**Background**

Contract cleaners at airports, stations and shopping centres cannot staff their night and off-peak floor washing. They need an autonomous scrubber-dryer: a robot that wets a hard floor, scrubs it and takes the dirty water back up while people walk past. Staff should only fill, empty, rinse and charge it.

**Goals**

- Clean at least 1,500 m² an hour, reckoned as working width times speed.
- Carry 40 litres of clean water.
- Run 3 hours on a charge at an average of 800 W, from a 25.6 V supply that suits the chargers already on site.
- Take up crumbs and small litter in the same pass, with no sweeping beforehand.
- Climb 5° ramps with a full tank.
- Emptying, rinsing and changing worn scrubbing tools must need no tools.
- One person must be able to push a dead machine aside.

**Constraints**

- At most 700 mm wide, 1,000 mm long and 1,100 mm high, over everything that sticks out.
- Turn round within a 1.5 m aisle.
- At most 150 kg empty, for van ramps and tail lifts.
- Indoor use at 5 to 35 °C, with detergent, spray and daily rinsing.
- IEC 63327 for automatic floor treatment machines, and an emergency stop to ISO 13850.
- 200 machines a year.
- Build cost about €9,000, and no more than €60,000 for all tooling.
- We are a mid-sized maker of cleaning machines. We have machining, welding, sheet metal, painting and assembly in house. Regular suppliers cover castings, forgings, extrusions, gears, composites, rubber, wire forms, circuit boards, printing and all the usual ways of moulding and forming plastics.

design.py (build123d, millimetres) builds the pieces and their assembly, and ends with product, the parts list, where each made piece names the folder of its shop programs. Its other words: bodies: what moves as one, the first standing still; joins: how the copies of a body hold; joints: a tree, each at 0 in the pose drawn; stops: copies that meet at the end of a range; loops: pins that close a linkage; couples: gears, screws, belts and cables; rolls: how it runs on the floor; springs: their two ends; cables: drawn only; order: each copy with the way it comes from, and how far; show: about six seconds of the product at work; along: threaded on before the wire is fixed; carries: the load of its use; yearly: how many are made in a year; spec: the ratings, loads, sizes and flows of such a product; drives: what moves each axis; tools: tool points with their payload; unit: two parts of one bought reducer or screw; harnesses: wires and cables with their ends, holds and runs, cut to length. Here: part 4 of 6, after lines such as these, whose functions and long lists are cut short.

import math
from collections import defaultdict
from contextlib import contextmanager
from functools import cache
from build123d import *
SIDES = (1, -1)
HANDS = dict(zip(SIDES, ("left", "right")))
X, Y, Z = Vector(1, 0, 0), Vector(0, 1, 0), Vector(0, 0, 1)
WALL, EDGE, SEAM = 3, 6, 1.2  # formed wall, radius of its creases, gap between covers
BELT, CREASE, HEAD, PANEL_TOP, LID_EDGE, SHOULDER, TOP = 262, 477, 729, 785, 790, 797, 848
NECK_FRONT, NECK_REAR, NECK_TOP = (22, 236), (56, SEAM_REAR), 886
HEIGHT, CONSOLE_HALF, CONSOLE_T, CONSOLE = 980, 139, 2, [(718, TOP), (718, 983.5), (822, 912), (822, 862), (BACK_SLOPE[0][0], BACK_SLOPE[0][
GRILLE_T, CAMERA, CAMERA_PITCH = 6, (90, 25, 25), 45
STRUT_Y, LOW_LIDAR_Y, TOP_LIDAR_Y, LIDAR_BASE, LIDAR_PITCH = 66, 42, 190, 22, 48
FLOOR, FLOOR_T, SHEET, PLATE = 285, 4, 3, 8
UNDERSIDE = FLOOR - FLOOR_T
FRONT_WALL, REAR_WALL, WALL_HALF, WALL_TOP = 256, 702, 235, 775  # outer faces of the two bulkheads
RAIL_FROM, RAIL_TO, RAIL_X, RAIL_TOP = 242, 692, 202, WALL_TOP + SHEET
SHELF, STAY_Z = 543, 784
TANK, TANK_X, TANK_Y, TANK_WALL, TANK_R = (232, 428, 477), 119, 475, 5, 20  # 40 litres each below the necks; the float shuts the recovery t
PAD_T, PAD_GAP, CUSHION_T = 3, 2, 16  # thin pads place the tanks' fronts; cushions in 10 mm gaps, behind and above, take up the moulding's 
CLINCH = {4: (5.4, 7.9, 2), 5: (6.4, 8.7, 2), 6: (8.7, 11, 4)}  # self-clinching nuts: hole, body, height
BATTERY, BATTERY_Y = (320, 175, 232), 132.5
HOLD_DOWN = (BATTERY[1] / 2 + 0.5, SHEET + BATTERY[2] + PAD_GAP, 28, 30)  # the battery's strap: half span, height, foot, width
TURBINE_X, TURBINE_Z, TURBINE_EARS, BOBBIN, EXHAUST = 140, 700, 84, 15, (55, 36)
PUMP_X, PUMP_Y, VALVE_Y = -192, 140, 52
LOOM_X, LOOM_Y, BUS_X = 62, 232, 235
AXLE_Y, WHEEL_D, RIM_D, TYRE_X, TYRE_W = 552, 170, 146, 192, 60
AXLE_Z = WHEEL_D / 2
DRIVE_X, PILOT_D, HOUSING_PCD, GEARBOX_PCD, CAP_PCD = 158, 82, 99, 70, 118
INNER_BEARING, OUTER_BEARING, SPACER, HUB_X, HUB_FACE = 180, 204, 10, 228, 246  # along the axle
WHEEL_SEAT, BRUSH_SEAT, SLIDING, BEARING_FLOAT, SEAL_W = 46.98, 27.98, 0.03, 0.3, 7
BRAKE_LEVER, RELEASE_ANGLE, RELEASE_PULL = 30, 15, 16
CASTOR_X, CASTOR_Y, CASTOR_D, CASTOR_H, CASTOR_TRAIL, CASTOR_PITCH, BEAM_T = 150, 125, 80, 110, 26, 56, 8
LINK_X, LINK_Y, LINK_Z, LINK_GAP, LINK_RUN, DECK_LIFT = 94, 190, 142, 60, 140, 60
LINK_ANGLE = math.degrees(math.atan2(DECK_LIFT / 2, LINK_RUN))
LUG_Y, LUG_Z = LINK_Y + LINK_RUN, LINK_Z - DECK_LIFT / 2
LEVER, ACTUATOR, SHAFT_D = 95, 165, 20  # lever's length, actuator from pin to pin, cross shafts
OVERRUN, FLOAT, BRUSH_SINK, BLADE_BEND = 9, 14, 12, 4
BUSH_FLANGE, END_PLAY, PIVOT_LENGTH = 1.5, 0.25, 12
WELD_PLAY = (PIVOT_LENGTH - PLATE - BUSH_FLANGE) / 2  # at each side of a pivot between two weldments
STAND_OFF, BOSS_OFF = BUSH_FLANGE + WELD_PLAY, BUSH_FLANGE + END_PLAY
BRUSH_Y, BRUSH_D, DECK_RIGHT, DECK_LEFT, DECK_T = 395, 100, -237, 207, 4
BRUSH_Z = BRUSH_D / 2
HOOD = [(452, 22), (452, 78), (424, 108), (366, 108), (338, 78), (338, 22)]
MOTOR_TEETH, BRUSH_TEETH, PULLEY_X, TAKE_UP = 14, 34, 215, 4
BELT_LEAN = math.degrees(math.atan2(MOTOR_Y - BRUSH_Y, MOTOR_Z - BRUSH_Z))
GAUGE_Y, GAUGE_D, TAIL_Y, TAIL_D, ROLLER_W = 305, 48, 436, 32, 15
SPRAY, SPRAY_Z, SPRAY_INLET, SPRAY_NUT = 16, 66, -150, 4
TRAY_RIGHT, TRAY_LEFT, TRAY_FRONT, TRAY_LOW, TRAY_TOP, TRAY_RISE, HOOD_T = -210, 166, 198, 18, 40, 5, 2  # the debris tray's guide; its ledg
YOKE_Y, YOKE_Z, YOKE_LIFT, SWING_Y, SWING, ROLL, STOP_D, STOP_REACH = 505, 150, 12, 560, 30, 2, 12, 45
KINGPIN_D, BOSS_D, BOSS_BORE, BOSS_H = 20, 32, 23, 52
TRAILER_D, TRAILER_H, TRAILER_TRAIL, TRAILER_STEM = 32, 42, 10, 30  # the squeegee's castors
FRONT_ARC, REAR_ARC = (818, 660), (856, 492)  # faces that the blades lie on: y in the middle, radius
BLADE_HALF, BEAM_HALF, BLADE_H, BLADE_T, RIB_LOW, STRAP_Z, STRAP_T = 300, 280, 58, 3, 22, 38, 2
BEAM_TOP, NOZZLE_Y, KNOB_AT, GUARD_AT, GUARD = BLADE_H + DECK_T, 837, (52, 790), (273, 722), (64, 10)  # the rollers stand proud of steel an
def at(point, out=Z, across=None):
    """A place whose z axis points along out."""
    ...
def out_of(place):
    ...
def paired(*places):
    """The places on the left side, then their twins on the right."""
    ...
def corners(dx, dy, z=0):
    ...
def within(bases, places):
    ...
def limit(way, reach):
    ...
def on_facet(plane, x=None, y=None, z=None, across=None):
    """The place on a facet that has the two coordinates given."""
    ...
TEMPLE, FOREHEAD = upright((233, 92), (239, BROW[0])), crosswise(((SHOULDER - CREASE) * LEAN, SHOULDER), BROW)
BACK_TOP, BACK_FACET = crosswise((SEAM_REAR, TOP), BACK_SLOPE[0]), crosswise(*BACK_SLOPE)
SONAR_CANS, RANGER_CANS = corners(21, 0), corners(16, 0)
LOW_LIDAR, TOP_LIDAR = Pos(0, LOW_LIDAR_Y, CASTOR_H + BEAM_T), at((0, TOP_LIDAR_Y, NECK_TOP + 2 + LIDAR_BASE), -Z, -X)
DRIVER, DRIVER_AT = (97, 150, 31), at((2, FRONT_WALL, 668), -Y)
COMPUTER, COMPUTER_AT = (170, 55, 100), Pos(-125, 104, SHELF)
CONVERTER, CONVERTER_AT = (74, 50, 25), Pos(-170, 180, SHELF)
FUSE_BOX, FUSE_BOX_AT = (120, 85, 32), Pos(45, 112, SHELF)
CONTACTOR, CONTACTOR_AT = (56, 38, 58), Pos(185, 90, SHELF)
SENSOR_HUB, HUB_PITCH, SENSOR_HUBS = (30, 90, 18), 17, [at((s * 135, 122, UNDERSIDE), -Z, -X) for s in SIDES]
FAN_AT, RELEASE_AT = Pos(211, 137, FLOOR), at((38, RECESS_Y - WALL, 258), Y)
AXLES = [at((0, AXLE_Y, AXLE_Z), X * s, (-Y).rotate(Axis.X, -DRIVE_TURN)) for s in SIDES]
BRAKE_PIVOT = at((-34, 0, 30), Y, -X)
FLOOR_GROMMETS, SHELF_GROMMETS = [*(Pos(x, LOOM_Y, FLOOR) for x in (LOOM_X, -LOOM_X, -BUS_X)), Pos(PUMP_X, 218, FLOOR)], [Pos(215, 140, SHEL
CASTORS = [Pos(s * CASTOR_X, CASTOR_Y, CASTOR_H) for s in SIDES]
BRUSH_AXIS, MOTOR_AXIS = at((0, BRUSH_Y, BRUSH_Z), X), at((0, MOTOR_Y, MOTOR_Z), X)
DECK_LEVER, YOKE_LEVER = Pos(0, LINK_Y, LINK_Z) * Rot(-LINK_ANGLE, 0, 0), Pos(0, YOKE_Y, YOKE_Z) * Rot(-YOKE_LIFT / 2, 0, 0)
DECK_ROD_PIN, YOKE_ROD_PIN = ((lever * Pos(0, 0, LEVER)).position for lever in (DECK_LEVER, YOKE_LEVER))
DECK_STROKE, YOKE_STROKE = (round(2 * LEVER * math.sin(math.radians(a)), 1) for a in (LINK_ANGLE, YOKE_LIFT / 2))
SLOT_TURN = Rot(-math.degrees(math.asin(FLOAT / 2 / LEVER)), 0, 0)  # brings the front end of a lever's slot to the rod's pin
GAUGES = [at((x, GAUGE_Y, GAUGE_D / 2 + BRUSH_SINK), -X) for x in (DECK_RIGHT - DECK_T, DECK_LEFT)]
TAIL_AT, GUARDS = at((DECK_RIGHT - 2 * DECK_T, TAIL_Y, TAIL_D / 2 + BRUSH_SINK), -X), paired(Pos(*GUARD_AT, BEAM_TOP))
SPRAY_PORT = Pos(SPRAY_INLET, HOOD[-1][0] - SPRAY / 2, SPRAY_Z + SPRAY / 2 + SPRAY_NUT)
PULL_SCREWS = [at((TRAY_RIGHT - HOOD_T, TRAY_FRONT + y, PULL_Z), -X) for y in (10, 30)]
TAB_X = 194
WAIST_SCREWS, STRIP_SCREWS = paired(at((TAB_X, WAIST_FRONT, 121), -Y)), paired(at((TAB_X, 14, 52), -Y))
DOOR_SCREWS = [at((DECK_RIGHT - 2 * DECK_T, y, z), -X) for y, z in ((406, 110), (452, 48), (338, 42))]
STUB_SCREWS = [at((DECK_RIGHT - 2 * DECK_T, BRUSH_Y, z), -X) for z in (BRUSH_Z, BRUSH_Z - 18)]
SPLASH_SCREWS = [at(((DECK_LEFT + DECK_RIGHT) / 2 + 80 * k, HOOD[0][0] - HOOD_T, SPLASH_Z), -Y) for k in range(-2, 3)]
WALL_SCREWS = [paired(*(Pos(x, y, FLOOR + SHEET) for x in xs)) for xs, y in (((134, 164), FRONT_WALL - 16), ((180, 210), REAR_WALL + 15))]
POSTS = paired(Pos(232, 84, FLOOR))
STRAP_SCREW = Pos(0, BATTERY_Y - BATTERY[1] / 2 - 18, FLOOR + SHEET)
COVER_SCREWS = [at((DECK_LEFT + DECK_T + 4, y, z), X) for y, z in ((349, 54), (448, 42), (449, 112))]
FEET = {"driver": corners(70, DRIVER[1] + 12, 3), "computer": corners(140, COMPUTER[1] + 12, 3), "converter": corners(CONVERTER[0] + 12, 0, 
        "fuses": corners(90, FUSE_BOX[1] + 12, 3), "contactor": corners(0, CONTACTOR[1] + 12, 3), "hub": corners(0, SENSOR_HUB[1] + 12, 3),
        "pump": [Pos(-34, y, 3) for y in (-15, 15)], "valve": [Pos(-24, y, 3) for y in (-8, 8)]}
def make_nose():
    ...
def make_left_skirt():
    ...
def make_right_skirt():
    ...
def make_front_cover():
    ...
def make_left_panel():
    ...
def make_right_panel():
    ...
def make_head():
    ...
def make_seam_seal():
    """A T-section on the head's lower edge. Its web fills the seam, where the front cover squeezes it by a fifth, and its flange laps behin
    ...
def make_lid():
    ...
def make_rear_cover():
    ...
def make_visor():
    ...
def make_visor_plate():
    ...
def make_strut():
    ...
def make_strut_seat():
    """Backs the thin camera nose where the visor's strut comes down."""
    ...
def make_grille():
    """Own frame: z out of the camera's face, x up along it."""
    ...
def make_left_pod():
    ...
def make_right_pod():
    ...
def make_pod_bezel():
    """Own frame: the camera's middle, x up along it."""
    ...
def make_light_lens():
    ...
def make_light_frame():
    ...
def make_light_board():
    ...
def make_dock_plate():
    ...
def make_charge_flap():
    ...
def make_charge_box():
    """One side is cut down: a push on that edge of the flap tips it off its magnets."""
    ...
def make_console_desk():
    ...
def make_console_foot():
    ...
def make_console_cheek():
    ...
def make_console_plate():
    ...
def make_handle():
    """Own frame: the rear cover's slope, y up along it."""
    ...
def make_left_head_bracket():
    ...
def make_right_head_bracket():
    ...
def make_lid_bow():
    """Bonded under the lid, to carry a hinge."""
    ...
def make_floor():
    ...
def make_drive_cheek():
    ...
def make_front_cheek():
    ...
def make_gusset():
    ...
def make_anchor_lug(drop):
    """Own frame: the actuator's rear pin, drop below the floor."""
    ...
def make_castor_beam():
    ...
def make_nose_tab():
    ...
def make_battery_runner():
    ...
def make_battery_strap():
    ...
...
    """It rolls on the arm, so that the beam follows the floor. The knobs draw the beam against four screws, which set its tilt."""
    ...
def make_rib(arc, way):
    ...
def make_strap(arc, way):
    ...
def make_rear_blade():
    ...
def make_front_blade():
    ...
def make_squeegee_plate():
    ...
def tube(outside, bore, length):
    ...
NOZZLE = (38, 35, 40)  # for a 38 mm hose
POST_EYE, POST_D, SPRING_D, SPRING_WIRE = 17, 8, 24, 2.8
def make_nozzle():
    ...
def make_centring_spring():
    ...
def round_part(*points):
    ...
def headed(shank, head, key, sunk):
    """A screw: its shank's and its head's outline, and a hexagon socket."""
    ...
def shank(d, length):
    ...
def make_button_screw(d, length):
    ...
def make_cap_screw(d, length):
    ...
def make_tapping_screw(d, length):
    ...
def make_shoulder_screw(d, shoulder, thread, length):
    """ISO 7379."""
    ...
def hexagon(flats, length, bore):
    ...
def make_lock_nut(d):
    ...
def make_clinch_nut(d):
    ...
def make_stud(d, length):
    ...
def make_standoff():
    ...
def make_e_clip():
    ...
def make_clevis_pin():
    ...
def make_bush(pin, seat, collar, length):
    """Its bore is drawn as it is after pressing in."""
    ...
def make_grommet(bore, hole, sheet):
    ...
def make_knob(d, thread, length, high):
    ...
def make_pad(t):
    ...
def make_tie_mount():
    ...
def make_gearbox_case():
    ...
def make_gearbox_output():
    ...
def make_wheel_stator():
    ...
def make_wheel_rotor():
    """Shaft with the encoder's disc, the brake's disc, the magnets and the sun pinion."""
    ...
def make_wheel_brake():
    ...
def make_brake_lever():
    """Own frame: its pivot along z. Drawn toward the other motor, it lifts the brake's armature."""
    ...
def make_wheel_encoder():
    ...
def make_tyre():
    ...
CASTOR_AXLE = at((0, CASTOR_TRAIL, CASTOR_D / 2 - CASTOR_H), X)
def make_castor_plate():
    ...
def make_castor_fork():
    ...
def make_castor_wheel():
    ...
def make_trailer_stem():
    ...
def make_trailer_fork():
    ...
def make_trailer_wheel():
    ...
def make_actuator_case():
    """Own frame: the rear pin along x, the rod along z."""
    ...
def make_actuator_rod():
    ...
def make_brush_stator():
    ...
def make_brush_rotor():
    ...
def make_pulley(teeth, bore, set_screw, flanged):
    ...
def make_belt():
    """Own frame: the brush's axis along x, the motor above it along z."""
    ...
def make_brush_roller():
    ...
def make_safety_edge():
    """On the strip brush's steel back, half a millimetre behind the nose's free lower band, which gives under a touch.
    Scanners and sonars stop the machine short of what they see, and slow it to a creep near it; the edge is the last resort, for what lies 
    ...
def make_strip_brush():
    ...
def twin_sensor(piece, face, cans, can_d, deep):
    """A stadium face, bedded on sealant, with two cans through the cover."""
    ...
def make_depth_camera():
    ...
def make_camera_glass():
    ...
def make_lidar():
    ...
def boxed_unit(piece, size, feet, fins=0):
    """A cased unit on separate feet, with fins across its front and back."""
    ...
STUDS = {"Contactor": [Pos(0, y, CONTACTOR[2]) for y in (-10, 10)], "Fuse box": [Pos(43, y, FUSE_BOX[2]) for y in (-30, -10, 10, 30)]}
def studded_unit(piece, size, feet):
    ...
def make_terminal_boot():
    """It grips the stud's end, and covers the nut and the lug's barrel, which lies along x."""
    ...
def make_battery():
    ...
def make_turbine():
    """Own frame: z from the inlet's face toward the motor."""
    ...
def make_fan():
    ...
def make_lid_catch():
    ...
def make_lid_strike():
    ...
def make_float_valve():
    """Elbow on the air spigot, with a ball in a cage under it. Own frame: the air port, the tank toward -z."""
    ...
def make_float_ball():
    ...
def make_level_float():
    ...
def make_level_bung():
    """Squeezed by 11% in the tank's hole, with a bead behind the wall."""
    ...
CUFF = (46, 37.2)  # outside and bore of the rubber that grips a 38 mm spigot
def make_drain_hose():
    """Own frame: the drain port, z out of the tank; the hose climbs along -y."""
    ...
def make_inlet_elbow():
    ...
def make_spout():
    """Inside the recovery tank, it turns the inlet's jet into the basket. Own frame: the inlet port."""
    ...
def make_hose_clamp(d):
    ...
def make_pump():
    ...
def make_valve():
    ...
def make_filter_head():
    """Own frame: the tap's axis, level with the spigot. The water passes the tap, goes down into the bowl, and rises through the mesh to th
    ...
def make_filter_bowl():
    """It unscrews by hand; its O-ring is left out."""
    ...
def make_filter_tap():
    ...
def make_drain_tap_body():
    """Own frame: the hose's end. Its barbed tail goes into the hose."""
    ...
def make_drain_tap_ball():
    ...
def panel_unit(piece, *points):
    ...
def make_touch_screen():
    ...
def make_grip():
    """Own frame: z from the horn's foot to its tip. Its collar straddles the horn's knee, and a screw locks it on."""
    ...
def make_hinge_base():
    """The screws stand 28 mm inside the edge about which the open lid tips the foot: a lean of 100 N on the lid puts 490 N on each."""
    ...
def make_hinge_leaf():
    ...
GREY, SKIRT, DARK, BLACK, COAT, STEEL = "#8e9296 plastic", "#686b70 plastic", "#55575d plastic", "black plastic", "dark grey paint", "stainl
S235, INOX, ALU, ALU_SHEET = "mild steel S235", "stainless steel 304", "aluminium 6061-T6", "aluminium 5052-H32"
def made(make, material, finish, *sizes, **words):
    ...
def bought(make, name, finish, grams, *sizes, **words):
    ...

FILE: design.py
def standard(make, name, *sizes):
    return cache(lambda: make(*sizes)), {"bought": name, "finish": STEEL}


PITCH = {3: 0.5, 4: 0.7, 5: 0.8, 6: 1, 8: 1.25, 22: 1, 30: 1.5}


def threads(places, d, start, end, male=False):
    return [{"male": male, "d": d, "pitch": PITCH[d], "from": (p * Pos(0, 0, -start)).position, "to": (p * Pos(0, 0, -end)).position} for p in places]


GEARMOTOR = "brushless servo motor 24 V 200 W with planetary gearbox 25:1, 2 Nm spring brake with hand release and 1024-line encoder, IP66"
LINEAR = "self-locking linear actuator 24 V 500 N, 50 mm stroke, IP65, with Hall sensor and adjustable end switches"
BRUSH_MOTOR = "brushless motor 24 V 300 W 2250 rpm with built-in CAN driver and 120 ohm bus terminator, IP66"
TRAILER, RELEASE = "stainless swivel castor 32 mm with M8 x 30 stem, 20 kg", "pull-and-lock Bowden control, 22 mm panel, with 3 A NC switch, IP67"
CASTOR, TORQUE_HINGE, DEPTH_CAMERA = "swivel castor 80 mm, 100 kg", "concealed torque hinge 3 Nm with 90 degree stop", "stereo depth camera 90 x 25 x 25, USB 5 V 2 W"
FLOAT_VALVE, LEVEL_SENDER = "ball float shut-off with cage, push-on for a 38 mm spigot", "stainless level sender 450 mm with push-in rubber bung"
FILTER = "water filter with quarter-turn shut-off valve, 80 mesh, screw-off bowl, push-fit socket for 20 mm pipe and 8 mm push-in outlet"
DRAIN_TAP = "PP ball valve DN32 with a tail for 38 mm hose"
SET_SCREWS = {4: 5, 5: 10, 6: 16}  # thread: length
PIECES = {
    "Nose": made(make_nose, "ABS", SKIRT),
    "Left skirt": made(make_left_skirt, "ABS", SKIRT),
    "Right skirt": made(make_right_skirt, "ABS", SKIRT),
    "Front cover": made(make_front_cover, "ABS", GREY),
    "Left panel": made(make_left_panel, "ABS", GREY),
    "Right panel": made(make_right_panel, "ABS", GREY),
    "Head": made(make_head, "ABS", GREY),
    "Lid": made(make_lid, "ABS", GREY),
    "Rear cover": made(make_rear_cover, "ABS", GREY),
    "Visor": made(make_visor, "ABS", "#2a5fd0 plastic"),
    "Visor plate": made(make_visor_plate, ALU_SHEET, "black paint"),
    "Strut": made(make_strut, "PA12", BLACK),
    "Strut seat": made(make_strut_seat, "PETG", BLACK),
    "Grille": made(make_grille, "PA12", BLACK),
    "Left pod": made(make_left_pod, "PA12", BLACK),
    "Right pod": made(make_right_pod, "PA12", BLACK),
    "Pod bezel": made(make_pod_bezel, "ABS", BLACK),
    "Light lens": made(make_light_lens, "acrylic", "#8fc8ff plastic"),
    "Light frame": made(make_light_frame, "ABS", "white plastic"),
    "Light board": made(make_light_board, "FR4", "white"),
    "Dock plate": made(make_dock_plate, "ABS", DARK),
    "Charge flap": made(make_charge_flap, "steel DC01", "#8e9296 paint"),
    "Charge box": made(make_charge_box, "PA12", BLACK),
    "Console desk": made(make_console_desk, "steel DC01", "#8e9296 paint"),
    "Console foot": made(make_console_foot, "steel DC01", "#8e9296 paint"),
    "Console cheek": made(make_console_cheek, "steel DC01", "#8e9296 paint"),
    "Console plate": made(make_console_plate, ALU_SHEET, "#8e9296 paint"),
    "Handle": made(make_handle, "structural steel S355", "black paint"),
    "Left head bracket": made(make_left_head_bracket, "PA12", BLACK),
    "Right head bracket": made(make_right_head_bracket, "PA12", BLACK),
    "Lid bow": made(make_lid_bow, ALU_SHEET, "aluminium"),
    "Floor": made(make_floor, S235, COAT),
    "Drive cheek": made(make_drive_cheek, S235, COAT),
    "Front cheek": made(make_front_cheek, S235, COAT),
    "Gusset": made(make_gusset, S235, COAT),
    "Deck anchor": made(make_anchor_lug, S235, COAT, UNDERSIDE - DECK_ROD_PIN.Z),
    "Yoke anchor": made(make_anchor_lug, S235, COAT, UNDERSIDE - YOKE_ROD_PIN.Z),
    "Castor beam": made(make_castor_beam, S235, COAT),
    "Nose tab": made(make_nose_tab, S235, COAT),
    "Battery runner": made(make_battery_runner, S235, COAT),
    "Battery strap": made(make_battery_strap, S235, COAT),
    "Strap keeper": made(make_strap_keeper, S235, COAT),
    "Front bulkhead": made(make_front_bulkhead, S235, COAT),
    "Rear bulkhead": made(make_rear_bulkhead, S235, COAT),
    "Left rail": made(make_left_rail, S235, COAT),
    "Right rail": made(make_right_rail, S235, COAT),
    "Shelf": made(make_shelf, S235, COAT),

    "Shelf post": made(make_shelf_post, ALU, "aluminium"),
    "Handle stay": made(make_handle_stay, S235, COAT),
    "Console rib": made(make_console_rib, S235, COAT),
    "Tank runner": made(make_tank_runner, S235, COAT),
    "Recovery tank": made(make_tank, "HDPE", DARK, 0),
    "Clean tank": made(make_tank, "HDPE", "#d8dde0 plastic", 1),
    **{f"{name} spigot": made(make_spigot, "HDPE", DARK, *sizes) for name, sizes in SPIGOTS.items() if name != "Drain"},
    "Drain spigot": made(make_drain_spigot, "HDPE", DARK),
    "Air spigot": made(make_air_spigot, "HDPE", DARK),
    "Turbine gasket": made(make_turbine_gasket, "foam", "black foam"),  # soft closed-cell EPDM, self-adhesive
    "Tank cover": made(make_tank_cover, "HDPE", BLACK),
    "Tank gasket": made(make_tank_gasket, "foam", "black foam"),  # soft closed-cell EPDM
    "Basket": made(make_drilled_basket, "PP", "#e0c020 plastic"),
    "Hose clip": made(make_hose_clip, "PETG", BLACK),
    "IO board": made(make_io_board, "FR4", "green"),
    "Bearing housing": made(make_bearing_housing, ALU, "aluminium"),
    "Wheel shaft": made(make_wheel_shaft, "alloy steel 42CrMo4", "blackened steel"),
    "Spacer": made(make_spacer, "stainless steel 303", STEEL),
    "Wheel hub": made(make_wheel_hub, ALU, "aluminium"),
    "Hub cap": made(make_hub_cap, ALU, "aluminium"),
    "Lever": made(make_lever, S235, COAT),
    "Lift arm": made(make_lift_arm, S235, COAT),
    "Upper link": made(make_upper_link, S235, COAT),
    "Lift shaft": made(make_cross_shaft, S235, COAT, LINK_X),
    "Yoke shaft": made(make_cross_shaft, S235, COAT, DRIVE_X),
    "Hood": made(make_hood, INOX, STEEL),
    "Splash flap": made(make_splash_flap, "rubber NR", "black rubber"),
    "Splash strap": made(make_splash_strap, INOX, STEEL),
    "Tray roof": made(make_tray_roof, INOX, STEEL),
    "Tray ledge": made(make_tray_ledge, INOX, STEEL),
    "Debris tray": made(make_debris_tray, "PA12", BLACK),
    "Tray lip": made(make_tray_lip, "rubber NR", "black rubber"),
    "Tray pull": made(make_tray_pull, INOX, STEEL),
    "Deck lug": made(make_deck_lug, INOX, STEEL),
    "Right end plate": made(make_right_end_plate, INOX, STEEL),
    "Left end plate": made(make_left_end_plate, INOX, STEEL),
    "Spray bar": made(make_spray_bar, INOX, STEEL),
    "Brush door": made(make_brush_door, INOX, COAT),
    "Idler stub": made(make_idler_stub, "stainless steel 303", STEEL),
    "Idler hub": made(make_idler_hub, ALU, "aluminium"),
    "Spindle spacer": made(make_spacer, "stainless steel 303", STEEL, *SPINDLE_SPACER),
    "Spindle housing": made(make_spindle_housing, ALU, "aluminium"),
    "Spindle": made(make_spindle, "stainless steel 303", STEEL),
    "Belt cover": made(make_belt_cover, "PA12", "#3a3d3c plastic"),
    "Gauge roller": made(make_roller, "acetal (POM)", "#e8e0c8 plastic", GAUGE_D),
    "Tail roller": made(make_roller, "acetal (POM)", "#e8e0c8 plastic", TAIL_D),
    "Guard roller": made(make_roller, "acetal (POM)", "white plastic", *GUARD),
    "Tongue": made(make_tongue, S235, COAT),
    "Kingpin": made(make_kingpin, INOX, STEEL),
    "Beam carrier": made(make_beam_carrier, INOX, STEEL),
    "Swing boss": made(make_swing_boss, INOX, STEEL),
    "Swing arm": made(make_swing_arm, INOX, STEEL),
    "Relief lug": made(make_relief_lug, S235, COAT),
    "Relief lever": made(make_relief_lever, INOX, STEEL),
    "Relief spring": made(make_relief_spring, "stainless spring steel 301", STEEL),
    "Squeegee plate": made(make_squeegee_plate, INOX, STEEL),
    "Front rib": made(make_rib, INOX, STEEL, FRONT_ARC, -1),
    "Rear rib": made(make_rib, INOX, STEEL, REAR_ARC, 1),
    "Front strap": made(make_strap, INOX, STEEL, FRONT_ARC, -1),
    "Rear strap": made(make_strap, INOX, STEEL, REAR_ARC, 1),
    "Front blade": made(make_front_blade, "rubber NR", "#a81c18 rubber"),
    "Rear blade": made(make_rear_blade, "rubber NR", "#a81c18 rubber"),
    "Nozzle": made(make_nozzle, INOX, STEEL),
    "Centring spring": made(make_centring_spring, INOX, STEEL),
    "Gearbox case": bought(make_gearbox_case, GEARMOTOR, "steel", 800),
    "Gearbox output": bought(make_gearbox_output, GEARMOTOR, "steel", 450),
    "Wheel stator": bought(make_wheel_stator, GEARMOTOR, "black paint", 800),
    "Wheel rotor": bought(make_wheel_rotor, GEARMOTOR, "steel", 330),
    "Wheel brake": bought(make_wheel_brake, GEARMOTOR, "zinc steel", 350),
    "Brake lever": bought(make_brake_lever, GEARMOTOR, "zinc steel", 15),
    "Release body": bought(round_part, RELEASE, STEEL, 110, (5.2, -45), (22, -45), (22, 0), (29, 0), (29, 5), (8.1, 5), (8.1, -38), (5.2, -38), threads=threads([Pos()], 22, 0, 45, True)),
    "Release knob": bought(round_part, RELEASE, "#e0c020 plastic", 30, (0, -38), (8, -38), (8, 20), (28, 24), (28, 32), (22, 36), (0, 36)),
    "Wheel encoder": bought(make_wheel_encoder, GEARMOTOR, BLACK, 50),
    "Tyre": bought(make_tyre, "polyurethane tyre 170 x 60, 85 Shore A", "#d9853b rubber", 420, material="TPU"),
    "Shaft seal": bought(round_part, "shaft seal DIN 3760 A 28x47x7 NBR", "black rubber", 12, (44, 0), (47.2, 0), (47.2, 7), (30, 7), (28, 3), (28, 2), (30, 2), (32, 5), (44, 5), material="rubber NBR"),
    "Brush seal": bought(round_part, "shaft seal DIN 3760 A 16x28x7 NBR", "black rubber", 5, (25, 0), (28.2, 0), (28.2, 7), (18, 7), (16, 3), (16, 2), (18, 2), (20, 5), (25, 5), material="rubber NBR"),
    "Wheel key": bought(key_shape, "parallel key DIN 6885 B 6x6x16", "steel", 4, WHEEL_KEY, 20),
    "End washer": bought(tube, "washer DIN 9021 8.4 x 24 x 2", STEEL, 6, 24, 8.4, 2),
    "End screw": bought(make_button_screw, "button screw ISO 7380 M8 x 16 with locking patch DIN 267-28", STEEL, 9, 8, 16, threads=threads([Pos()], 8, 0, 16, True)),
    "Castor plate": bought(make_castor_plate, CASTOR, "zinc steel", 220),
    "Castor fork": bought(make_castor_fork, CASTOR, "zinc steel", 260),
    "Castor wheel": bought(make_castor_wheel, CASTOR, "grey rubber", 190),
    "Trailer stem": bought(make_trailer_stem, TRAILER, STEEL, 22, threads=threads([Pos(0, 0, TRAILER_STEM)], 8, 0, TRAILER_STEM, True)),
    "Trailer fork": bought(make_trailer_fork, TRAILER, STEEL, 26),
    "Trailer wheel": bought(make_trailer_wheel, TRAILER, "grey rubber", 13),
    "Actuator case": bought(make_actuator_case, LINEAR, "aluminium", 720),
    "Actuator rod": bought(make_actuator_rod, LINEAR, STEEL, 130),
    "Brush stator": bought(make_brush_stator, BRUSH_MOTOR, "black paint", 2000, threads=threads([MOTOR_AXIS.inverse() * s for s in MOTOR_SCREWS], 5, 4, 14)),
    "Brush rotor": bought(make_brush_rotor, BRUSH_MOTOR, "steel", 650),
    "Motor pulley": bought(make_pulley, "pulley HTD 14-5M-15, bore 8", "steel", 45, MOTOR_TEETH, 8, 4, True, threads=threads([at((0, 0, PULLEY_X + 13), -X)], 4, 4, 9.5)),
    "Brush pulley": bought(make_pulley, "pulley HTD 34-5M-15 without flanges, bore 12", "aluminium", 100, BRUSH_TEETH, 12, 5, False, threads=threads([at((0, 0, PULLEY_X + 13), -X)], 5, 6, 24)),
    "Belt": bought(make_belt, "toothed belt HTD 330-5M-15", "black rubber", 20, material="rubber CR"),
    "Brush roller": bought(make_brush_roller, "cylindrical scrubbing brush 100 x 436, nylon bristles", BLACK, 1100),
    "Strip brush": bought(make_strip_brush, "strip brush 77 high, nylon bristles in a steel back, bent to shape", BLACK, 520),
    "Safety edge": bought(make_safety_edge, "safety edge switch 16 x 10, normally closed, 1 A, IP67, self-adhesive", "black rubber", 110, material="rubber EPDM"),
    "Sonar": bought(twin_sensor, "twin ultrasonic sensor 5 V, RS-485", BLACK, 14, "Sonar", (44, 23), SONAR_CANS, 16, 11),
    "Range sensor": bought(twin_sensor, "time-of-flight range sensor 5 V, RS-485, IP67", BLACK, 5, "Range sensor", (30, 14), RANGER_CANS, 12.3, 7),
    "Depth camera": bought(make_depth_camera, DEPTH_CAMERA, "aluminium", 66, threads=threads(corners(CAMERA_PITCH, 0), 3, CAMERA[2], CAMERA[2] - 4)),
    "Camera glass": bought(make_camera_glass, DEPTH_CAMERA, BLACK, 6),
    "Lidar": bought(make_lidar, "360 degree planar lidar, USB 5 V 2 W", BLACK, 170, threads=threads(corners(LIDAR_PITCH, LIDAR_PITCH, LIDAR_BASE), 3, 0, LIDAR_BASE)),
    "Battery": bought(make_battery, "LiFePO4 battery 25.6 V 100 Ah in a steel case, with BMS protection and CAN gauge, thermistor, 70 A main fuse, and a charge port with blocking diode and 25 A fuse", "#23406e paint", 23000),
    "Computer": bought(boxed_unit, "fanless navigation computer 12 V 40 W with IMU, CAN and LTE modem", "black paint", 1500, "Computer", COMPUTER, FEET["computer"], 16),
    "Wheel driver": bought(boxed_unit, "two-channel servo driver 24 V, 2 x 15 A, 30 A peak, CAN, safe torque off and forward-enable inputs", "black paint", 550, "Wheel driver", DRIVER, FEET["driver"]),
    "Converter": bought(boxed_unit, "DC-DC converter 24 V to 12 V 6 A", "aluminium", 200, "Converter", CONVERTER, FEET["converter"], 6),
    "Sensor hub": bought(boxed_unit, "passive bus distributor, 5 x M8 4-pin in parallel, IP67", BLACK, 70, "Sensor hub", SENSOR_HUB, FEET["hub"]),
    "Fuse box": bought(studded_unit, "split-bus fuse box 32 V 100 A; fuses 25, 20, 20, 5 and 5 A", BLACK, 350, "Fuse box", FUSE_BOX, FEET["fuses"], threads=threads(STUDS["Fuse box"], 6, 0, -12, True)),
    "Contactor": bought(studded_unit, "contactor 80 A, coil 24 V 6 W", BLACK, 260, "Contactor", CONTACTOR, FEET["contactor"], threads=threads(STUDS["Contactor"], 6, 0, -12, True)),
    "Turbine": bought(make_turbine, "brushless bypass vacuum turbine 24 V 400 W, 12 kPa, with CAN driver", "zinc steel", 2300),
    "Fan": bought(make_fan, "axial fan 80 x 25 with finger guard, 24 V 4 W, 90 m3/h, IP68", BLACK, 110),
    "Foam sleeve": bought(tube, "acoustic foam sleeve 90 x 120", "dark grey foam", 15, 120, 90, 44, material="foam"),
    "Seam seal": bought(make_seam_seal, "self-adhesive EPDM T-section seal 16 x 3.5, cut to length", "black rubber", 25, material="rubber EPDM"),
    "Terminal boot": bought(make_terminal_boot, "push-on insulating boot for an M6 stud and 16 mm2 lug", "black rubber", 3, material="rubber EPDM"),
    "Rubber mount": bought(round_part, "rubber bobbin 15 x 15, M5 female at both ends", "black rubber", 9, (0, 5.8), (5, 5.8), (5, 0), (15, 0), (15, BOBBIN), (5, BOBBIN), (5, 8.2), (0, 8.2),
                           threads=threads([at((0, 0, 0), -Z)], 5, 0, 5.8) + threads([Pos(0, 0, BOBBIN)], 5, 0, 6.8)),
    "Exhaust hose": bought(tube, "silencer hose 36 x 44", "black rubber", 120, 44, 36.1, 360, material="rubber EPDM"),
    "Float cage": bought(make_float_valve, FLOAT_VALVE, "white plastic", 110),
    "Float ball": bought(make_float_ball, FLOAT_VALVE, "orange plastic", 8),
    "Level float": bought(make_level_float, LEVEL_SENDER, STEEL, 145),
    "Level bung": bought(make_level_bung, LEVEL_SENDER, "black rubber", 15, material="rubber EPDM"),
    "Filter head": bought(make_filter_head, FILTER, BLACK, 60, threads=threads([Pos()], 30, 22, 30, True)),
    "Filter bowl": bought(make_filter_bowl, FILTER, "clear", 25, threads=threads([Pos()], 30, 22, 31)),
    "Filter tap": bought(make_filter_tap, FILTER, "#e0c020 plastic", 10),
    "Drain tap body": bought(make_drain_tap_body, DRAIN_TAP, BLACK, 85),
    "Drain tap ball": bought(make_drain_tap_ball, DRAIN_TAP, "#e0c020 plastic", 25),
    "Drain hose": bought(make_drain_hose, "corrugated EPDM drain hose with cuffs, for a 38 mm spigot", "black rubber", 240, material="rubber EPDM"),
    "Drain plug": bought(round_part, "barbed hose plug 38", BLACK, 30, (0, -22), (36, -22), (39, -14), (38, -13), (38, 0), (50, 0), (50, 14), (0, 14)),
    "Inlet elbow": bought(make_inlet_elbow, "EPDM elbow cuff for 38 mm suction hose", "black rubber", 60, material="rubber EPDM"),
    "Nozzle cuff": bought(tube, "EPDM push-on cuff for 38 mm suction hose", "black rubber", 25, CUFF[0], 36, NOZZLE[2] - 4, material="rubber EPDM"),
    "Spout": bought(make_spout, "EPDM elbow 45 degrees for a 38 mm spigot", "black rubber", 40, material="rubber EPDM"),
    "Air hose clamp": bought(make_hose_clamp, "stainless hose clip 32-50", STEEL, 20, 44),
    "Large hose clamp": bought(make_hose_clamp, "stainless hose clip 40-60", STEEL, 22, 46),
    "Pump": bought(make_pump, "diaphragm pump 24 V 20 W, 1.5 L/min, self-priming, with 8 mm push-in inlet and 6 mm outlet", BLACK, 480),
    "Valve": bought(make_valve, "solenoid valve 24 V 5 W, normally closed, 6 mm push-in ports", "white plastic", 130),
    "Spray fitting": bought(round_part, "push-in fitting 6 mm, M5, with sealing ring", STEEL, 6, (3, -4), (5, -4), (5, 0), (12, 0), (12, 16), (3, 16), threads=threads([Pos()], 5, 0, 4, True)),
    "Spray nut": bought(hexagon, f"weld nut DIN 929 M5, {INOX}", STEEL, 2, 10, SPRAY_NUT, 5, material=INOX, threads=threads([Pos(0, 0, SPRAY_NUT)], 5, 0, SPRAY_NUT)),
    "Touch screen": bought(make_touch_screen, "7 inch touch screen, USB-C 5 V 4 W", BLACK, 380),
    "Stop button": bought(panel_unit, "latching emergency stop switch 22 mm, 2 NC", "red plastic", 60, "Stop button",
                          (0, -38), (22, -38), (22, 0), (30, 0), (30, 8), (20, 8), (20, 16), (40, 16), (40, 24), (30, 28), (0, 28), threads=threads([Pos()], 22, 0, 38, True)),
    "Key switch": bought(panel_unit, "key switch 22 mm, 5 A", "chrome", 50, "Key switch", (0, -30), (22, -30), (22, 0), (29, 0), (27, 6), (0, 6), threads=threads([Pos()], 22, 0, 30, True)),
    "Lock ring": bought(hexagon, "panel nut M22 x 1", BLACK, 3, 27, 5, 22, threads=threads([Pos(0, 0, 5)], 22, 0, 5)),
    "Charge socket": bought(panel_unit, "charge socket 30 A with an NC contact that the plug opens", BLACK, 45, "Charge socket",
                            (0, -26), (30, -26), (30, 0), (40, 0), (40, 4), (24, 4), (24, -10), (0, -10), threads=threads([Pos()], 30, 0, 26, True)),
    "Socket nut": bought(hexagon, "panel nut M30 x 1.5", BLACK, 5, 36, 6, 30, threads=threads([Pos(0, 0, 6)], 30, 0, 6)),
    "Lid catch": bought(make_lid_catch, "magnetic catch 30 N with 3 A door switch", BLACK, 30),
    "Lid strike": bought(make_lid_strike, "self-adhesive strike plate 20 x 40", "zinc steel", 12),
    "Grip": bought(make_grip, "lock-on rubber grip for 20 x 10 flat bar", "black rubber", 70, material="rubber"),
    "Hinge base": bought(make_hinge_base, TORQUE_HINGE, STEEL, 210),
    "Hinge leaf": bought(make_hinge_leaf, TORQUE_HINGE, STEEL, 85),
    "Bush": bought(make_bush, "polymer flanged bush 10 x 12 x 8", "#d8d0a0 plastic", 1, 10, 12, 18, PLATE),
    "Kingpin bush": bought(make_bush, "polymer flanged bush 20 x 23 x 10", "#d8d0a0 plastic", 2, KINGPIN_D, BOSS_BORE, 30, 10),
    "Pivot screw": bought(make_shoulder_screw, "shoulder screw ISO 7379 10 x 12, M8", STEEL, 21, 10, PIVOT_LENGTH, 8, 13, threads=threads([Pos()], 8, PIVOT_LENGTH, PIVOT_LENGTH + 13, True)),
    "Roller screw": bought(make_shoulder_screw, "shoulder screw ISO 7379 8 x 16, M6", STEEL, 13, 8, 16, 6, 11, threads=threads([Pos()], 6, 16, 27, True)),
    "Clevis pin": bought(make_clevis_pin, "grooved clevis pin 8 x 24", STEEL, 13),
    "Spring post": bought(round_part, "spring anchor post 8 x 22, M5", STEEL, 9, (0, -6), (5, -6), (5, 0), (POST_D, 0), (POST_D, 20), (12, 20), (12, 23), (0, 23), threads=threads([Pos()], 5, 0, 6, True)),
    "Hand knob": bought(make_knob, "star knob 40, M8 x 25", BLACK, 35, 40, 8, 25, 26, threads=threads([Pos()], 8, 0, 25, True)),
    "Thumb screw": bought(make_knob, "thumb screw 13, M4 x 8", BLACK, 3, 13, 4, 8, 9, threads=threads([Pos()], 4, 0, 8, True)),
    "Standoff": bought(make_standoff, "hexagon spacer M3 x 8, male and female", "brass", 2, threads=threads([Pos()], 3, 0, 3.5, True) + threads([Pos(0, 0, 8)], 3, 0, 6.5)),
    "Floor grommet": bought(make_grommet, "grommet 26 x 32 x 4", "black rubber", 4, 26, 32, FLOOR_T, material="rubber"),
    "Shelf grommet": bought(make_grommet, "grommet 26 x 32 x 3", "black rubber", 4, 26, 32, SHEET, material="rubber"),
    "Visor grommet": bought(make_grommet, "grommet 17 x 22 x 5", "black rubber", 3, 17, 22, WALL + 2, material="rubber"),
    "Pad": bought(make_pad, "self-adhesive EPDM foam strip 120 x 10 x 3", "black foam", 1, PAD_T, material="foam"),
    "Cushion": bought(make_pad, "self-adhesive soft foam strip 120 x 10 x 16", "black foam", 2, CUSHION_T, material="foam"),
    "Tie mount": bought(make_tie_mount, "adhesive cable tie mount 19 x 19", "white plastic", 1),
    "Magnet": standard(round_part, "MAGNET 6x3", (0, 0), (6, 0), (6, 3), (0, 3)),
    "Wheel bearing inner": standard(tube, "BEARING 6204", 28.6, 20, 14),
    "Wheel bearing outer": standard(tube, "BEARING 6204", 47, 28.7, 14),
    "Brush bearing inner": standard(tube, "BEARING 6001", 17.1, 12, 8),
    "Brush bearing outer": standard(tube, "BEARING 6001", 28, 17.2, 8),
    "E-clip": standard(make_e_clip, "DIN6799 6"),
    "Stop pin": bought(round_part, "ISO2338 12x20", COAT, 17, (0, 0), (9.6, 0), (STOP_D, 1.2), (STOP_D, 18.8), (9.6, 20), (0, 20)),
    **{f"Set screw M{d}": standard(headed, f"ISO4026 M{d}x{l}", shank(d, l)[:-1], [(d, 0)], d / 2, 2) for d, l in SET_SCREWS.items()},
    **{f"Lock nut M{d}": standard(make_lock_nut, f"ISO10511 M{d}", d) for d in (4, 5, 6)},
    **{f"Clinch nut M{d}": standard(make_clinch_nut, f"CLINCH M{d}", d) for d in CLINCH},
    **{f"Stud M{d}x{l}": standard(make_stud, f"STUD M{d}x{l}", d, l) for d, l in ((4, 18), (5, 8), (5, 15), (6, 15))},
    **{f"{name} weld nut": bought(hexagon, f"weld nut DIN 929 M8, {material}", finish, 6, 14, 6.5, 8, material=material, threads=threads([Pos(0, 0, 6.5)], 8, 0, 6.5))
       for name, material, finish in (("Steel", S235, COAT), ("Stainless", INOX, STEEL))},
    "Jam nut M8": standard(hexagon, "ISO4035 M8", 13, 4, 8),
    "Nut M6": standard(hexagon, "ISO4032 M6", 10, 5.2, 6),
    **{f"Button screw M{d}x{l}": standard(make_button_screw, f"ISO7380 M{d}x{l}", d, l)
       for d, l in ((3, 6), (3, 12), (3, 20), (4, 6), (4, 8), (4, 10), (4, 12), (4, 16), (4, 30), (5, 8), (5, 10), (5, 12), (6, 12), (6, 16), (8, 25))},
    **{f"Cap screw M{d}x{l}": standard(make_cap_screw, f"ISO4762 M{d}x{l}", d, l) for d, l in ((5, 16), (8, 20))},
    **{f"Tapping screw {d}x{l}": standard(make_tapping_screw, f"TAPPING {d}x{l}", d, l) for d, l in ((2.5, 8), (2.9, 8), (3.5, 9.5), (3.5, 13))},
}

# ---------------------------------------------------------------- Cable tie mounts: name: (copy, place with x along the bundle, bundle's diameter)
TIES = {}


def tie_mounts(on, face, **spots):
    """Each spot: its x, y and z, with None for the one that the face gives; the bundle's way, and its diameter."""
    TIES.update({name: (on, on_facet(face, x, y, z, way), d) for name, (x, y, z, way, d) in spots.items()})


tie_mounts("Front bulkhead-1", limit(-Y, FRONT_WALL), l1=(LOOM_X, None, 470, Z, 18), l2=(LOOM_X, None, 350, Z, 18), r1=(-LOOM_X, None, 470, Z, 18), r2=(-LOOM_X, None, 350, Z, 18),
           f1=(-190, None, 595, Z, 5), s1=(-205, None, 490, Z, 9), s2=(-130, None, 410, X, 4), s3=(0, None, 410, X, 4), s5=(130, None, 410, X, 4), s4=(-214, None, 350, Z, 8))
tie_mounts("Front bulkhead-1", limit(Z, WALL_TOP), v1=(0, 275, None, Y, 4), v2=(-80, 278, None, X, 3), v6=(55, 278, None, X, 3), v3=(150, 278, None, X, 3), u1=(-170, 275, None, Y, 4))
tie_mounts("Floor-1", limit(-Z, UNDERSIDE), l3=(LOOM_X, 335, None, Y, 12), l4=(LOOM_X, 395, None, Y, 12), l5=(LOOM_X, 520, None, Y, 3), l6=(44, 620, None, Y, 3), r3=(-76, 335, None, Y, 17), r4=(-76, 395, None, Y, 16),
           b5=(0, 52, None, X, 4), r5=(-76, 520, None, Y, 7), r6=(-70, 630, None, Y, 7), r7=(-LOOM_X, 175, None, Y, 4), w1=(-165, 170, None, Y, 6),
           **{f"w{k}": (PUMP_X, y, None, Y, 8) for k, y in enumerate((330, 460, 590), 2)},
           **{f"{hand[0]}b{k}": (s * x, y, None, way, 9 if (hand, k) == ("right", 3) else 5) for s, hand in HANDS.items()
              for k, (x, y, way) in enumerate(((BUS_X, 465, Y), (BUS_X, 295, Y), (BUS_X, 188 if s > 0 else 160, Y), (125, 52, X)), 1)})
tie_mounts("Shelf-1", limit(-Z, SHELF - SHEET), f2=(-205, 160, None, Y, 5), f3=(-120, 58, None, X, 3), f4=(0, 80, None, X, 3), f5=(120, 58, None, X, 3))
tie_mounts("Castor beam-1", limit(Z, CASTOR_H + BEAM_T), r8=(-42, 135, None, X, 4))
tie_mounts("Hood-1", limit(Z, HOOD[2][1]), d1=(-40, 378, None, X + Y * 2, 13))
tie_mounts("Right rail-1", limit(-Z, WALL_TOP), t1=(-251, 345, None, Y, 11), t2=(-251, 490, None, Y, 11), t3=(-251, 612, None, Y, 11))
tie_mounts("Left rail-1", limit(Z, RAIL_TOP), v4=(222, 335, None, Y, 3), v5=(218, 425, None, Y, 3))
tie_mounts("Right rail-1", limit(Z, RAIL_TOP), u2=(-222, 338, None, Y, 4), u3=(-222, 445, None, Y, 4))
tie_mounts("Rear bulkhead-1", limit(Y, REAR_WALL), t4=(-160, None, 655, X, 4), t7=(0, None, 655, X, 4), t5=(160, None, 655, X, 4),
           t8=(30, None, 545, Z, 4), t9=(150, None, 450, Z, 3), t10=(-150, None, 450, Z, 3))
tie_mounts("Handle stay-1", limit(Z, STAY_Z + FLOOR_T), t6=(-150, 760, None, X, 7))
tie_mounts("Console foot-1", BACK_TOP.offset(CONSOLE_T), c1=(15, 755, None, X, 3))
tie_mounts("Lid-1", limit(-Z, TOP - WALL), u4=(-195, 556, None, Y, 4), u5=(-95, 592, None, X, 4))
tie_mounts("Visor plate-1", limit(Z, NECK_TOP + 2), u6=(22, 510, None, Y, 4), u7=(22, 400, None, Y, 4), u8=(0, 295, None, Y, 4))
tie_mounts("Head-1", Plane(FOREHEAD.offset(-WALL).origin, z_dir=-FOREHEAD.z_dir), h1=(-150, 190, None, X, 6), h2=(150, 190, None, X, 6))

# ---------------------------------------------------------------- Assembly: each copy's place, body, joins and step
PLACES, BODIES, JOINS, JOINTS, ORDER = defaultdict(list), defaultdict(list, frame=[]), [], [], []
BENCHES, MOUNTS = [ORDER], {}


def copy_of(piece, place, body="frame"):
    PLACES[piece].append(place)
    BODIES[body].append(f"{piece}-{len(PLACES[piece])}")
    return BODIES[body][-1]


def step(names, way, travel):
    BENCHES[-1].append({"put": names, "path": way} if isinstance(way, list) else {"put": names, "from": way, "travel": travel})


def put(piece, place=Pos(), way=None, travel=60, body="frame", **joins):
    """Puts one copy, which comes from way (or along its own z axis), and joins it: weld="Floor-1"."""
    name = copy_of(piece, place, body)
    step([name], out_of(place) if way is None else way, travel)
    for kind, others in joins.items():
        JOINS.extend([name, other, kind] for other in ([others] if isinstance(others, str) else others))
    return name


def screw(piece, places, body="frame", travel=30, then=()):
    """One step for the screws of each direction; then: further moves on their way out. Machine screws that have no lock nut take medium threadlocker;
    those that pass through ABS have a dry nylon patch on their thread instead."""
    ways = defaultdict(list)
    for place in places:
        ways[tuple(round(v, 5) for v in out_of(place))].append(copy_of(piece, place, body))
    for way, names in ways.items():
        step(names, [Vector(way) * travel, *then] if then else way, travel)
    return [name for names in ways.values() for name in names]


def behind(places, depth):
    """The places of the nuts, depth under those of the screws."""
    return within(places, [at((0, 0, -depth), -Z)])


def fix_nuts(piece, places, depth, sheet, body="frame", kind="press", **way):
    JOINS.extend([nut, sheet, kind] for nut in screw(piece, behind(places, depth), body, **way))


def fix_studs(piece, places, depth, sheet, body="frame"):
    """Studs that are pressed in flush from the sheet's far face, depth under their nuts."""
    studs = [copy_of(piece, place * Pos(0, 0, -depth), body) for place in places]
    step(studs, -out_of(places[0]), 20)
    JOINS.extend([stud, sheet, "press"] for stud in studs)


def unit(parts, place, way=None, travel=60):
    """Puts the parts of one bought unit, {piece: body}, in one step."""
    names = [copy_of(piece, place, body) for piece, body in parts.items()]
    step(names, out_of(place) if way is None else way, travel)
    return names


@contextmanager
def aside(name, way, travel=300):
    """What is put inside is built on a bench, and comes from way as a group."""
    BENCHES.append([])
    yield
    steps = BENCHES.pop()
    BENCHES[-1].append({"group": name, "steps": steps})
    step(["@" + name], way, travel)


def joint(name, on, place, axis, kind="hinge", moves=None, **words):
    JOINTS.append({"name": name, "type": kind, "on": on, "moves": moves or name, "at": Vector(place), "axis": axis, **words})


def stick_mounts(on, body="frame", travel=20):
    for name, (carrier, place, _) in TIES.items():
        if carrier == on:
            MOUNTS[name] = put("Tie mount", place, travel=travel, body=body, glue=on)


def bush(face, into, body="frame", piece="Bush"):
    put(piece, face, travel=30, body=body, press=into)


def roller(piece, face, name, on):
    put(piece, face * Pos(0, 0, END_PLAY), body=name)
    screw("Roller screw", [face * Pos(0, 0, 16)], on)
    screw("Lock nut M6", behind([face], DECK_T), on)
    joint(name, on, face.position, X if abs(out_of(face).X) > 0.9 else Z)


ACTUATORS = {"deck": DECK_ROD_PIN, "squeegee": YOKE_ROD_PIN}

def weld_frame():
    floor = put("Floor")
    fix_nuts("Clinch nut M6", [*WALL_SCREWS[0], *WALL_SCREWS[1], STRAP_SCREW], SHEET + FLOOR_T, floor)
    for turn in (0, 180):
        put("Battery runner", Pos(0, BATTERY_Y, FLOOR) * Rot(0, 0, turn), weld=floor)
    for x in (s * TANK_X + dx for s in SIDES for dx in (-58, 58)):
        put("Tank runner", Pos(x - PLATE / 2, 0, 0), weld=floor)
    put("Strap keeper", Pos(0, BATTERY_Y + HOLD_DOWN[0] + 3 * SHEET, FLOOR), weld=floor)
    for lug, pin in zip(("Deck anchor", "Yoke anchor"), ACTUATORS.values()):
        put(lug, Pos(pin + Vector(-PLATE / 2, ACTUATOR, 0)), -Z, weld=floor)
    fronts = [put("Front cheek", Pos(s * (LINK_X + PLATE / 2) - PLATE / 2, 0, 0), -Z, weld=floor) for s in SIDES]
    rears = [put("Drive cheek", Pos(s * (DRIVE_X + PLATE / 2) - PLATE / 2, 0, 0), -Z, weld=floor) for s in SIDES]
    for s, cheek in zip(SIDES, rears):
        put("Gusset", Pos(0, AXLE_Y + s * FLOOR_T / 2, 0) * Rot(0, 0, 90 - 90 * s), -Z, 300, weld=[floor, cheek])
    beam = put("Castor beam", way=-Z, weld=fronts)
    for s in SIDES:
        put("Nose tab", Pos(s * TAB_X, 0, 0), -Y, weld=beam)
    for s, front, rear in zip(SIDES, fronts, rears):
        bush(at((s * LINK_X, LINK_Y, LINK_Z), X * -s), front)
        bush(at((s * DRIVE_X, YOKE_Y, YOKE_Z), X * -s), rear)
    stick_mounts(floor)
    stick_mounts(beam)
    for place in FLOOR_GROMMETS:
        put("Floor grommet", place, press=floor)
    for place in POSTS:
        put("Shelf post", place)
    screw("Button screw M6x16", behind(POSTS, FLOOR_T))
    for place in SENSOR_HUBS:
        mount("Sensor hub", place, "hub", travel=60)


def fit_wheel_drive(s):
    wheel, rotor, lever, axle = f"{HANDS[s]} wheel", f"{HANDS[s]} rotor", f"{HANDS[s]} brake lever", AXLES[s < 0]
    rings = {"Wheel bearing outer": "frame", "Wheel bearing inner": wheel}
    with aside(f"{HANDS[s]} drive", X * s):
        housing = put("Bearing housing", axle)
        first = unit(rings, axle * Pos(0, 0, INNER_BEARING), X * -s)
        shaft = put("Wheel shaft", axle, X * -s, 100, wheel, press=first[1])
        put("Spacer", axle * Pos(0, 0, OUTER_BEARING - SPACER), body=wheel)
        second = unit(rings, axle * Pos(0, 0, OUTER_BEARING))
        JOINS.extend([[first[0], housing, "press"], [second[1], shaft, "press"]])
        put("Spacer", axle * Pos(0, 0, HUB_X - SPACER), body=wheel)
        put("Shaft seal", axle * Pos(0, 0, HUB_X - SPACER + BEARING_FLOAT), press=housing)
        parts = {"Gearbox case": "frame", "Wheel stator": "frame", "Wheel brake": "frame", "Wheel encoder": "frame", "Gearbox output": wheel, "Wheel rotor": rotor}
        unit(parts, axle, X * -s)
        screw("Cap screw M5x16", within(axle, GEARBOX_SCREWS))
    screw("Cap screw M8x20", within(axle, HOUSING_SCREWS))
    put("Brake lever", axle * BRAKE_PIVOT, -Plane(axle).x_dir, 30, lever)
    joint(lever, "frame", (axle * BRAKE_PIVOT).position, out_of(axle * BRAKE_PIVOT), range=[-RELEASE_ANGLE, 0])
    for turn in KEY_TURNS:
        put("Wheel key", axle * turn, Plane(axle * turn).x_dir, 30, wheel)
    with aside(wheel, X * s, 100):
        put("Tyre", axle, travel=70, body=wheel, glue=put("Wheel hub", axle, body=wheel))  # the tyre's maker casts it on
    put("End washer", axle * Pos(0, 0, HUB_FACE), body=wheel)
    screw("End screw", [axle * Pos(0, 0, HUB_FACE + 2)], wheel)
    put("Hub cap", axle, body=wheel)
    screw("Button screw M4x10", within(axle, CAP_SCREWS), wheel)
    joint(wheel, "frame", (s * (TYRE_X + TYRE_W / 2), AXLE_Y, AXLE_Z), X)
    joint(rotor, "frame", (axle * Pos(0, 0, 74)).position, X)


def fit_castors():
    unit({"Lidar": "frame"}, LOW_LIDAR, -Y, 100)
    screw("Button screw M3x12", [LOW_LIDAR * c * Rot(180, 0, 0) for c in corners(LIDAR_PITCH, LIDAR_PITCH, -BEAM_T)])
    for s, place in zip(SIDES, CASTORS):
        swivel, wheel = f"{HANDS[s]} castor swivel", f"{HANDS[s]} castor wheel"
        unit({"Castor plate": "frame", "Castor fork": swivel, "Castor wheel": wheel}, place, -Z, 120)
        screw("Button screw M6x12", [place * c * Rot(180, 0, 0) for c in corners(CASTOR_PITCH, CASTOR_PITCH, -3)])
        joint(swivel, "frame", place.position, Z)
        joint(wheel, swivel, (place * CASTOR_AXLE).position, X)
    put("Strip brush", way=-Y, travel=200)
    screw("Button screw M4x16", STRIP_SCREWS)
    put("Safety edge", way=-Y, travel=100, glue="Strip brush-1")


def fit_brake_release():
    """Pulled out and locked, the knob lifts both brakes without power, and its switch opens the stop chain."""
    unit({"Release body": "frame", "Release knob": "brake release"}, RELEASE_AT)
    screw("Lock ring", behind([RELEASE_AT], FLOOR_T), travel=50)
    joint("brake release", "frame", RELEASE_AT.position, Y, "slide", range=[0, RELEASE_PULL], holds_by=["Release body-1", "Release knob-1"])


def fit_actuator(name, stroke, **words):
    pin, case, rod = ACTUATORS[name], f"{name} actuator", f"{name} rod"
    unit({"Actuator case": case, "Actuator rod": rod}, at(pin + Y * ACTUATOR, -Y), -Z, 300)
    joint(case, "frame", pin + Y * ACTUATOR, X)
    joint(f"{name} lift", case, pin + Y * 60, -Y, "slide", rod, range=[-OVERRUN, stroke], **words)
    pin_clevis(pin + Y * ACTUATOR, case)


def pin_clevis(middle, body):
    put("Clevis pin", at(middle + X * 10, X), travel=30, body=body)
    put("E-clip", at(middle - X * 10.92, X, Z), -Z, 30, body)


def fit_deck():
    fit_actuator("deck", DECK_STROKE)
    hanging, link_x = Rot(-90 - LINK_ANGLE, 0, 0), STAND_OFF + PLATE / 2
    with aside("lift arm", -Z):
        shaft = put("Lift shaft", at((STAND_OFF - LINK_X, LINK_Y, LINK_Z), X), body="lift arm")
        put("Lever", DECK_LEVER * SLOT_TURN, X, 120, "lift arm", weld=shaft)
        arms = [put("Lift arm", Pos(s * (LINK_X - link_x), LINK_Y, LINK_Z) * hanging, X * s, body="lift arm", weld=shaft) for s in SIDES]
        for s, arm in zip(SIDES, arms):
            bush(at((s * (LINK_X - STAND_OFF), LUG_Y, LUG_Z), X * s), arm, "lift arm")
    screw("Pivot screw", paired(at((LINK_X + PLATE + WELD_PLAY, LINK_Y, LINK_Z), X)), "lift arm")
    pin_clevis(DECK_ROD_PIN, "deck rod")
    with aside("deck", -Z):
        build_deck()
    screw("Pivot screw", paired(at((LINK_X - PIVOT_LENGTH, LUG_Y, LUG_Z), -X)), "deck", then=[Y * (TRAY_FRONT - 14 - LUG_Y), Z * -200])
    screw("Jam nut M8", paired(at((LINK_X + PLATE, LUG_Y, LUG_Z), X)), "deck", 12, [Y * (TRAY_FRONT - 14 - LUG_Y), Z * -200])
    ends = {"frame": (LINK_Y, LINK_Z + LINK_GAP), "deck": (LUG_Y, LUG_Z + LINK_GAP)}
    for s, hand in HANDS.items():
        with aside(f"{hand} link", [X * (s * 20), Z * 40, Y * -400]):
            link = put("Upper link", Pos(s * (LINK_X + PLATE + link_x), *ends["frame"]) * hanging, body=f"{hand} link")
            for end in ends.values():
                bush(at((s * (LINK_X + PLATE + STAND_OFF), *end), X * -s), link, f"{hand} link")
        for body, end in ends.items():
            screw("Pivot screw", [at((s * (LINK_X + PLATE + PIVOT_LENGTH), *end), X * s)], body)
            screw("Jam nut M8", [at((s * LINK_X, *end), X * -s)], body, 20, [Y * (270 - end[0]), Z * (100 - end[1]), Y * (TRAY_FRONT - 14 - 270), Z * -200])
        joint(f"{hand} link", "frame", (s * (LINK_X + PLATE + link_x), *ends["frame"]), X)


def build_deck():
    joint("lift arm", "frame", (0, LINK_Y, LINK_Z), X)
    joint("deck", "lift arm", (0, LUG_Y, LUG_Z), X)
    joint("brush", "deck", BRUSH_AXIS.position, X)
    joint("brush rotor", "deck", (MOTOR_AXIS * Pos(0, 0, DECK_LEFT - 50)).position, X)
    hood = put("Hood", body="deck")
    bar = put("Spray bar", way=-Y, body="deck", weld=hood)
    for s in SIDES:
        put("Deck lug", Pos(s * (LINK_X + PLATE / 2) - PLATE / 2, 0, 0), body="deck", weld=hood)
    put("Left end plate", Pos(DECK_LEFT, 0, 0), X, body="deck", weld=[hood, bar])
    put("Right end plate", Pos(DECK_RIGHT - DECK_T, 0, 0), -X, body="deck", weld=[hood, bar])
    put("Spray nut", SPRAY_PORT * Pos(0, 0, -SPRAY_NUT), body="deck", weld=bar)  # all round, tight
    put("Tray ledge", way=-Z, body="deck", weld=put("Tray roof", way=-Y, body="deck", weld=bar))
    stick_mounts(hood, "deck")
    put("Splash flap", way=Y, body="deck")
    put("Splash strap", way=Y, body="deck")
    screw("Button screw M4x12", SPLASH_SCREWS, "deck")
    screw("Lock nut M4", behind(SPLASH_SCREWS, HOOD_T + BLADE_T + STRAP_T), "deck")
    screw("Spray fitting", [SPRAY_PORT], "deck")
    rings = {"Brush bearing outer": "deck", "Brush bearing inner": "brush"}
    with aside("spindle", X, 80):
        housing = put("Spindle housing", BRUSH_AXIS, body="deck")
        inboard, outboard = (BRUSH_AXIS * Pos(0, 0, z) for z in SPINDLE_BEARINGS)
        first = unit(rings, inboard, -X)
        put("Brush seal", inboard * Rot(180, 0, 0), body="deck", press=housing)
        spindle = put("Spindle", BRUSH_AXIS, -X, 80, "brush", press=first[1])  # a tube backs the inner ring
        put("Spindle spacer", inboard * Pos(0, 0, 8), body="brush")
        JOINS.extend([[first[0], housing, "press"], [unit(rings, outboard)[1], spindle, "press"]])
    screw("Button screw M4x8", within(BRUSH_AXIS, SPINDLE_SCREWS), "deck")
    unit({"Brush stator": "deck", "Brush rotor": "brush rotor"}, MOTOR_AXIS, [X * -40, Z * 100])
    screw("Button screw M5x10", MOTOR_SCREWS, "deck")
    for pulley, axis, body, flat, d in (("Brush pulley", BRUSH_AXIS, "brush", SPINDLE_FLAT[0], 5), ("Motor pulley", MOTOR_AXIS, "brush rotor", 3.5, 4)):
        put(pulley, axis, body=body)
        screw(f"Set screw M{d}", [axis * at((flat + SET_SCREWS[d], 0, PULLEY_X + 13), X)], body)
    # With the motor slid in, the endless belt is hung on the small pulley and slipped sideways onto the large one, which has no flanges
    BENCHES[-1].append({"put": [copy_of("Belt", Pos(PULLEY_X + 13, BRUSH_Y, BRUSH_Z) * Rot(-BELT_LEAN, 0, 0), "deck")], "in_place": "wound"})
    put("Belt cover", way=X, body="deck")
    screw("Button screw M4x8", COVER_SCREWS, "deck")
    put("Brush roller", BRUSH_AXIS, -X, 470, "brush")
    with aside("door", -X, 80):
        put("Brush door", Pos(DECK_RIGHT - 2 * DECK_T, 0, 0), body="deck")
        stub, seat = put("Idler stub", IDLER_AT, body="deck"), IDLER_AT * Pos(0, 0, IDLER_BEARING)
        with aside("idler", X, 40):
            hub = put("Idler hub", IDLER_AT, body="brush")
            outer, inner = unit({"Brush bearing outer": "brush", "Brush bearing inner": "deck"}, seat, -X)
            put("Brush seal", seat * Rot(180, 0, 0), body="brush", press=hub)
        JOINS.extend([[outer, hub, "press"], [inner, stub, "press"]])
        screw("Button screw M5x10", STUB_SCREWS, "deck")
        roller("Tail roller", TAIL_AT, "tail roller", "deck")
    screw("Thumb screw", DOOR_SCREWS, "deck")
    for face, hand in zip(GAUGES, ("right", "left")):
        roller("Gauge roller", face, f"{hand} gauge roller", "deck")
    with aside("tray", -X, 450):
        put("Tray lip", LIP_AT, body="deck", glue=put("Debris tray", body="deck", snap="Tray ledge-1"))
        put("Tray pull", way=-X, body="deck")
        screw("Tapping screw 3.5x9.5", PULL_SCREWS, "deck")
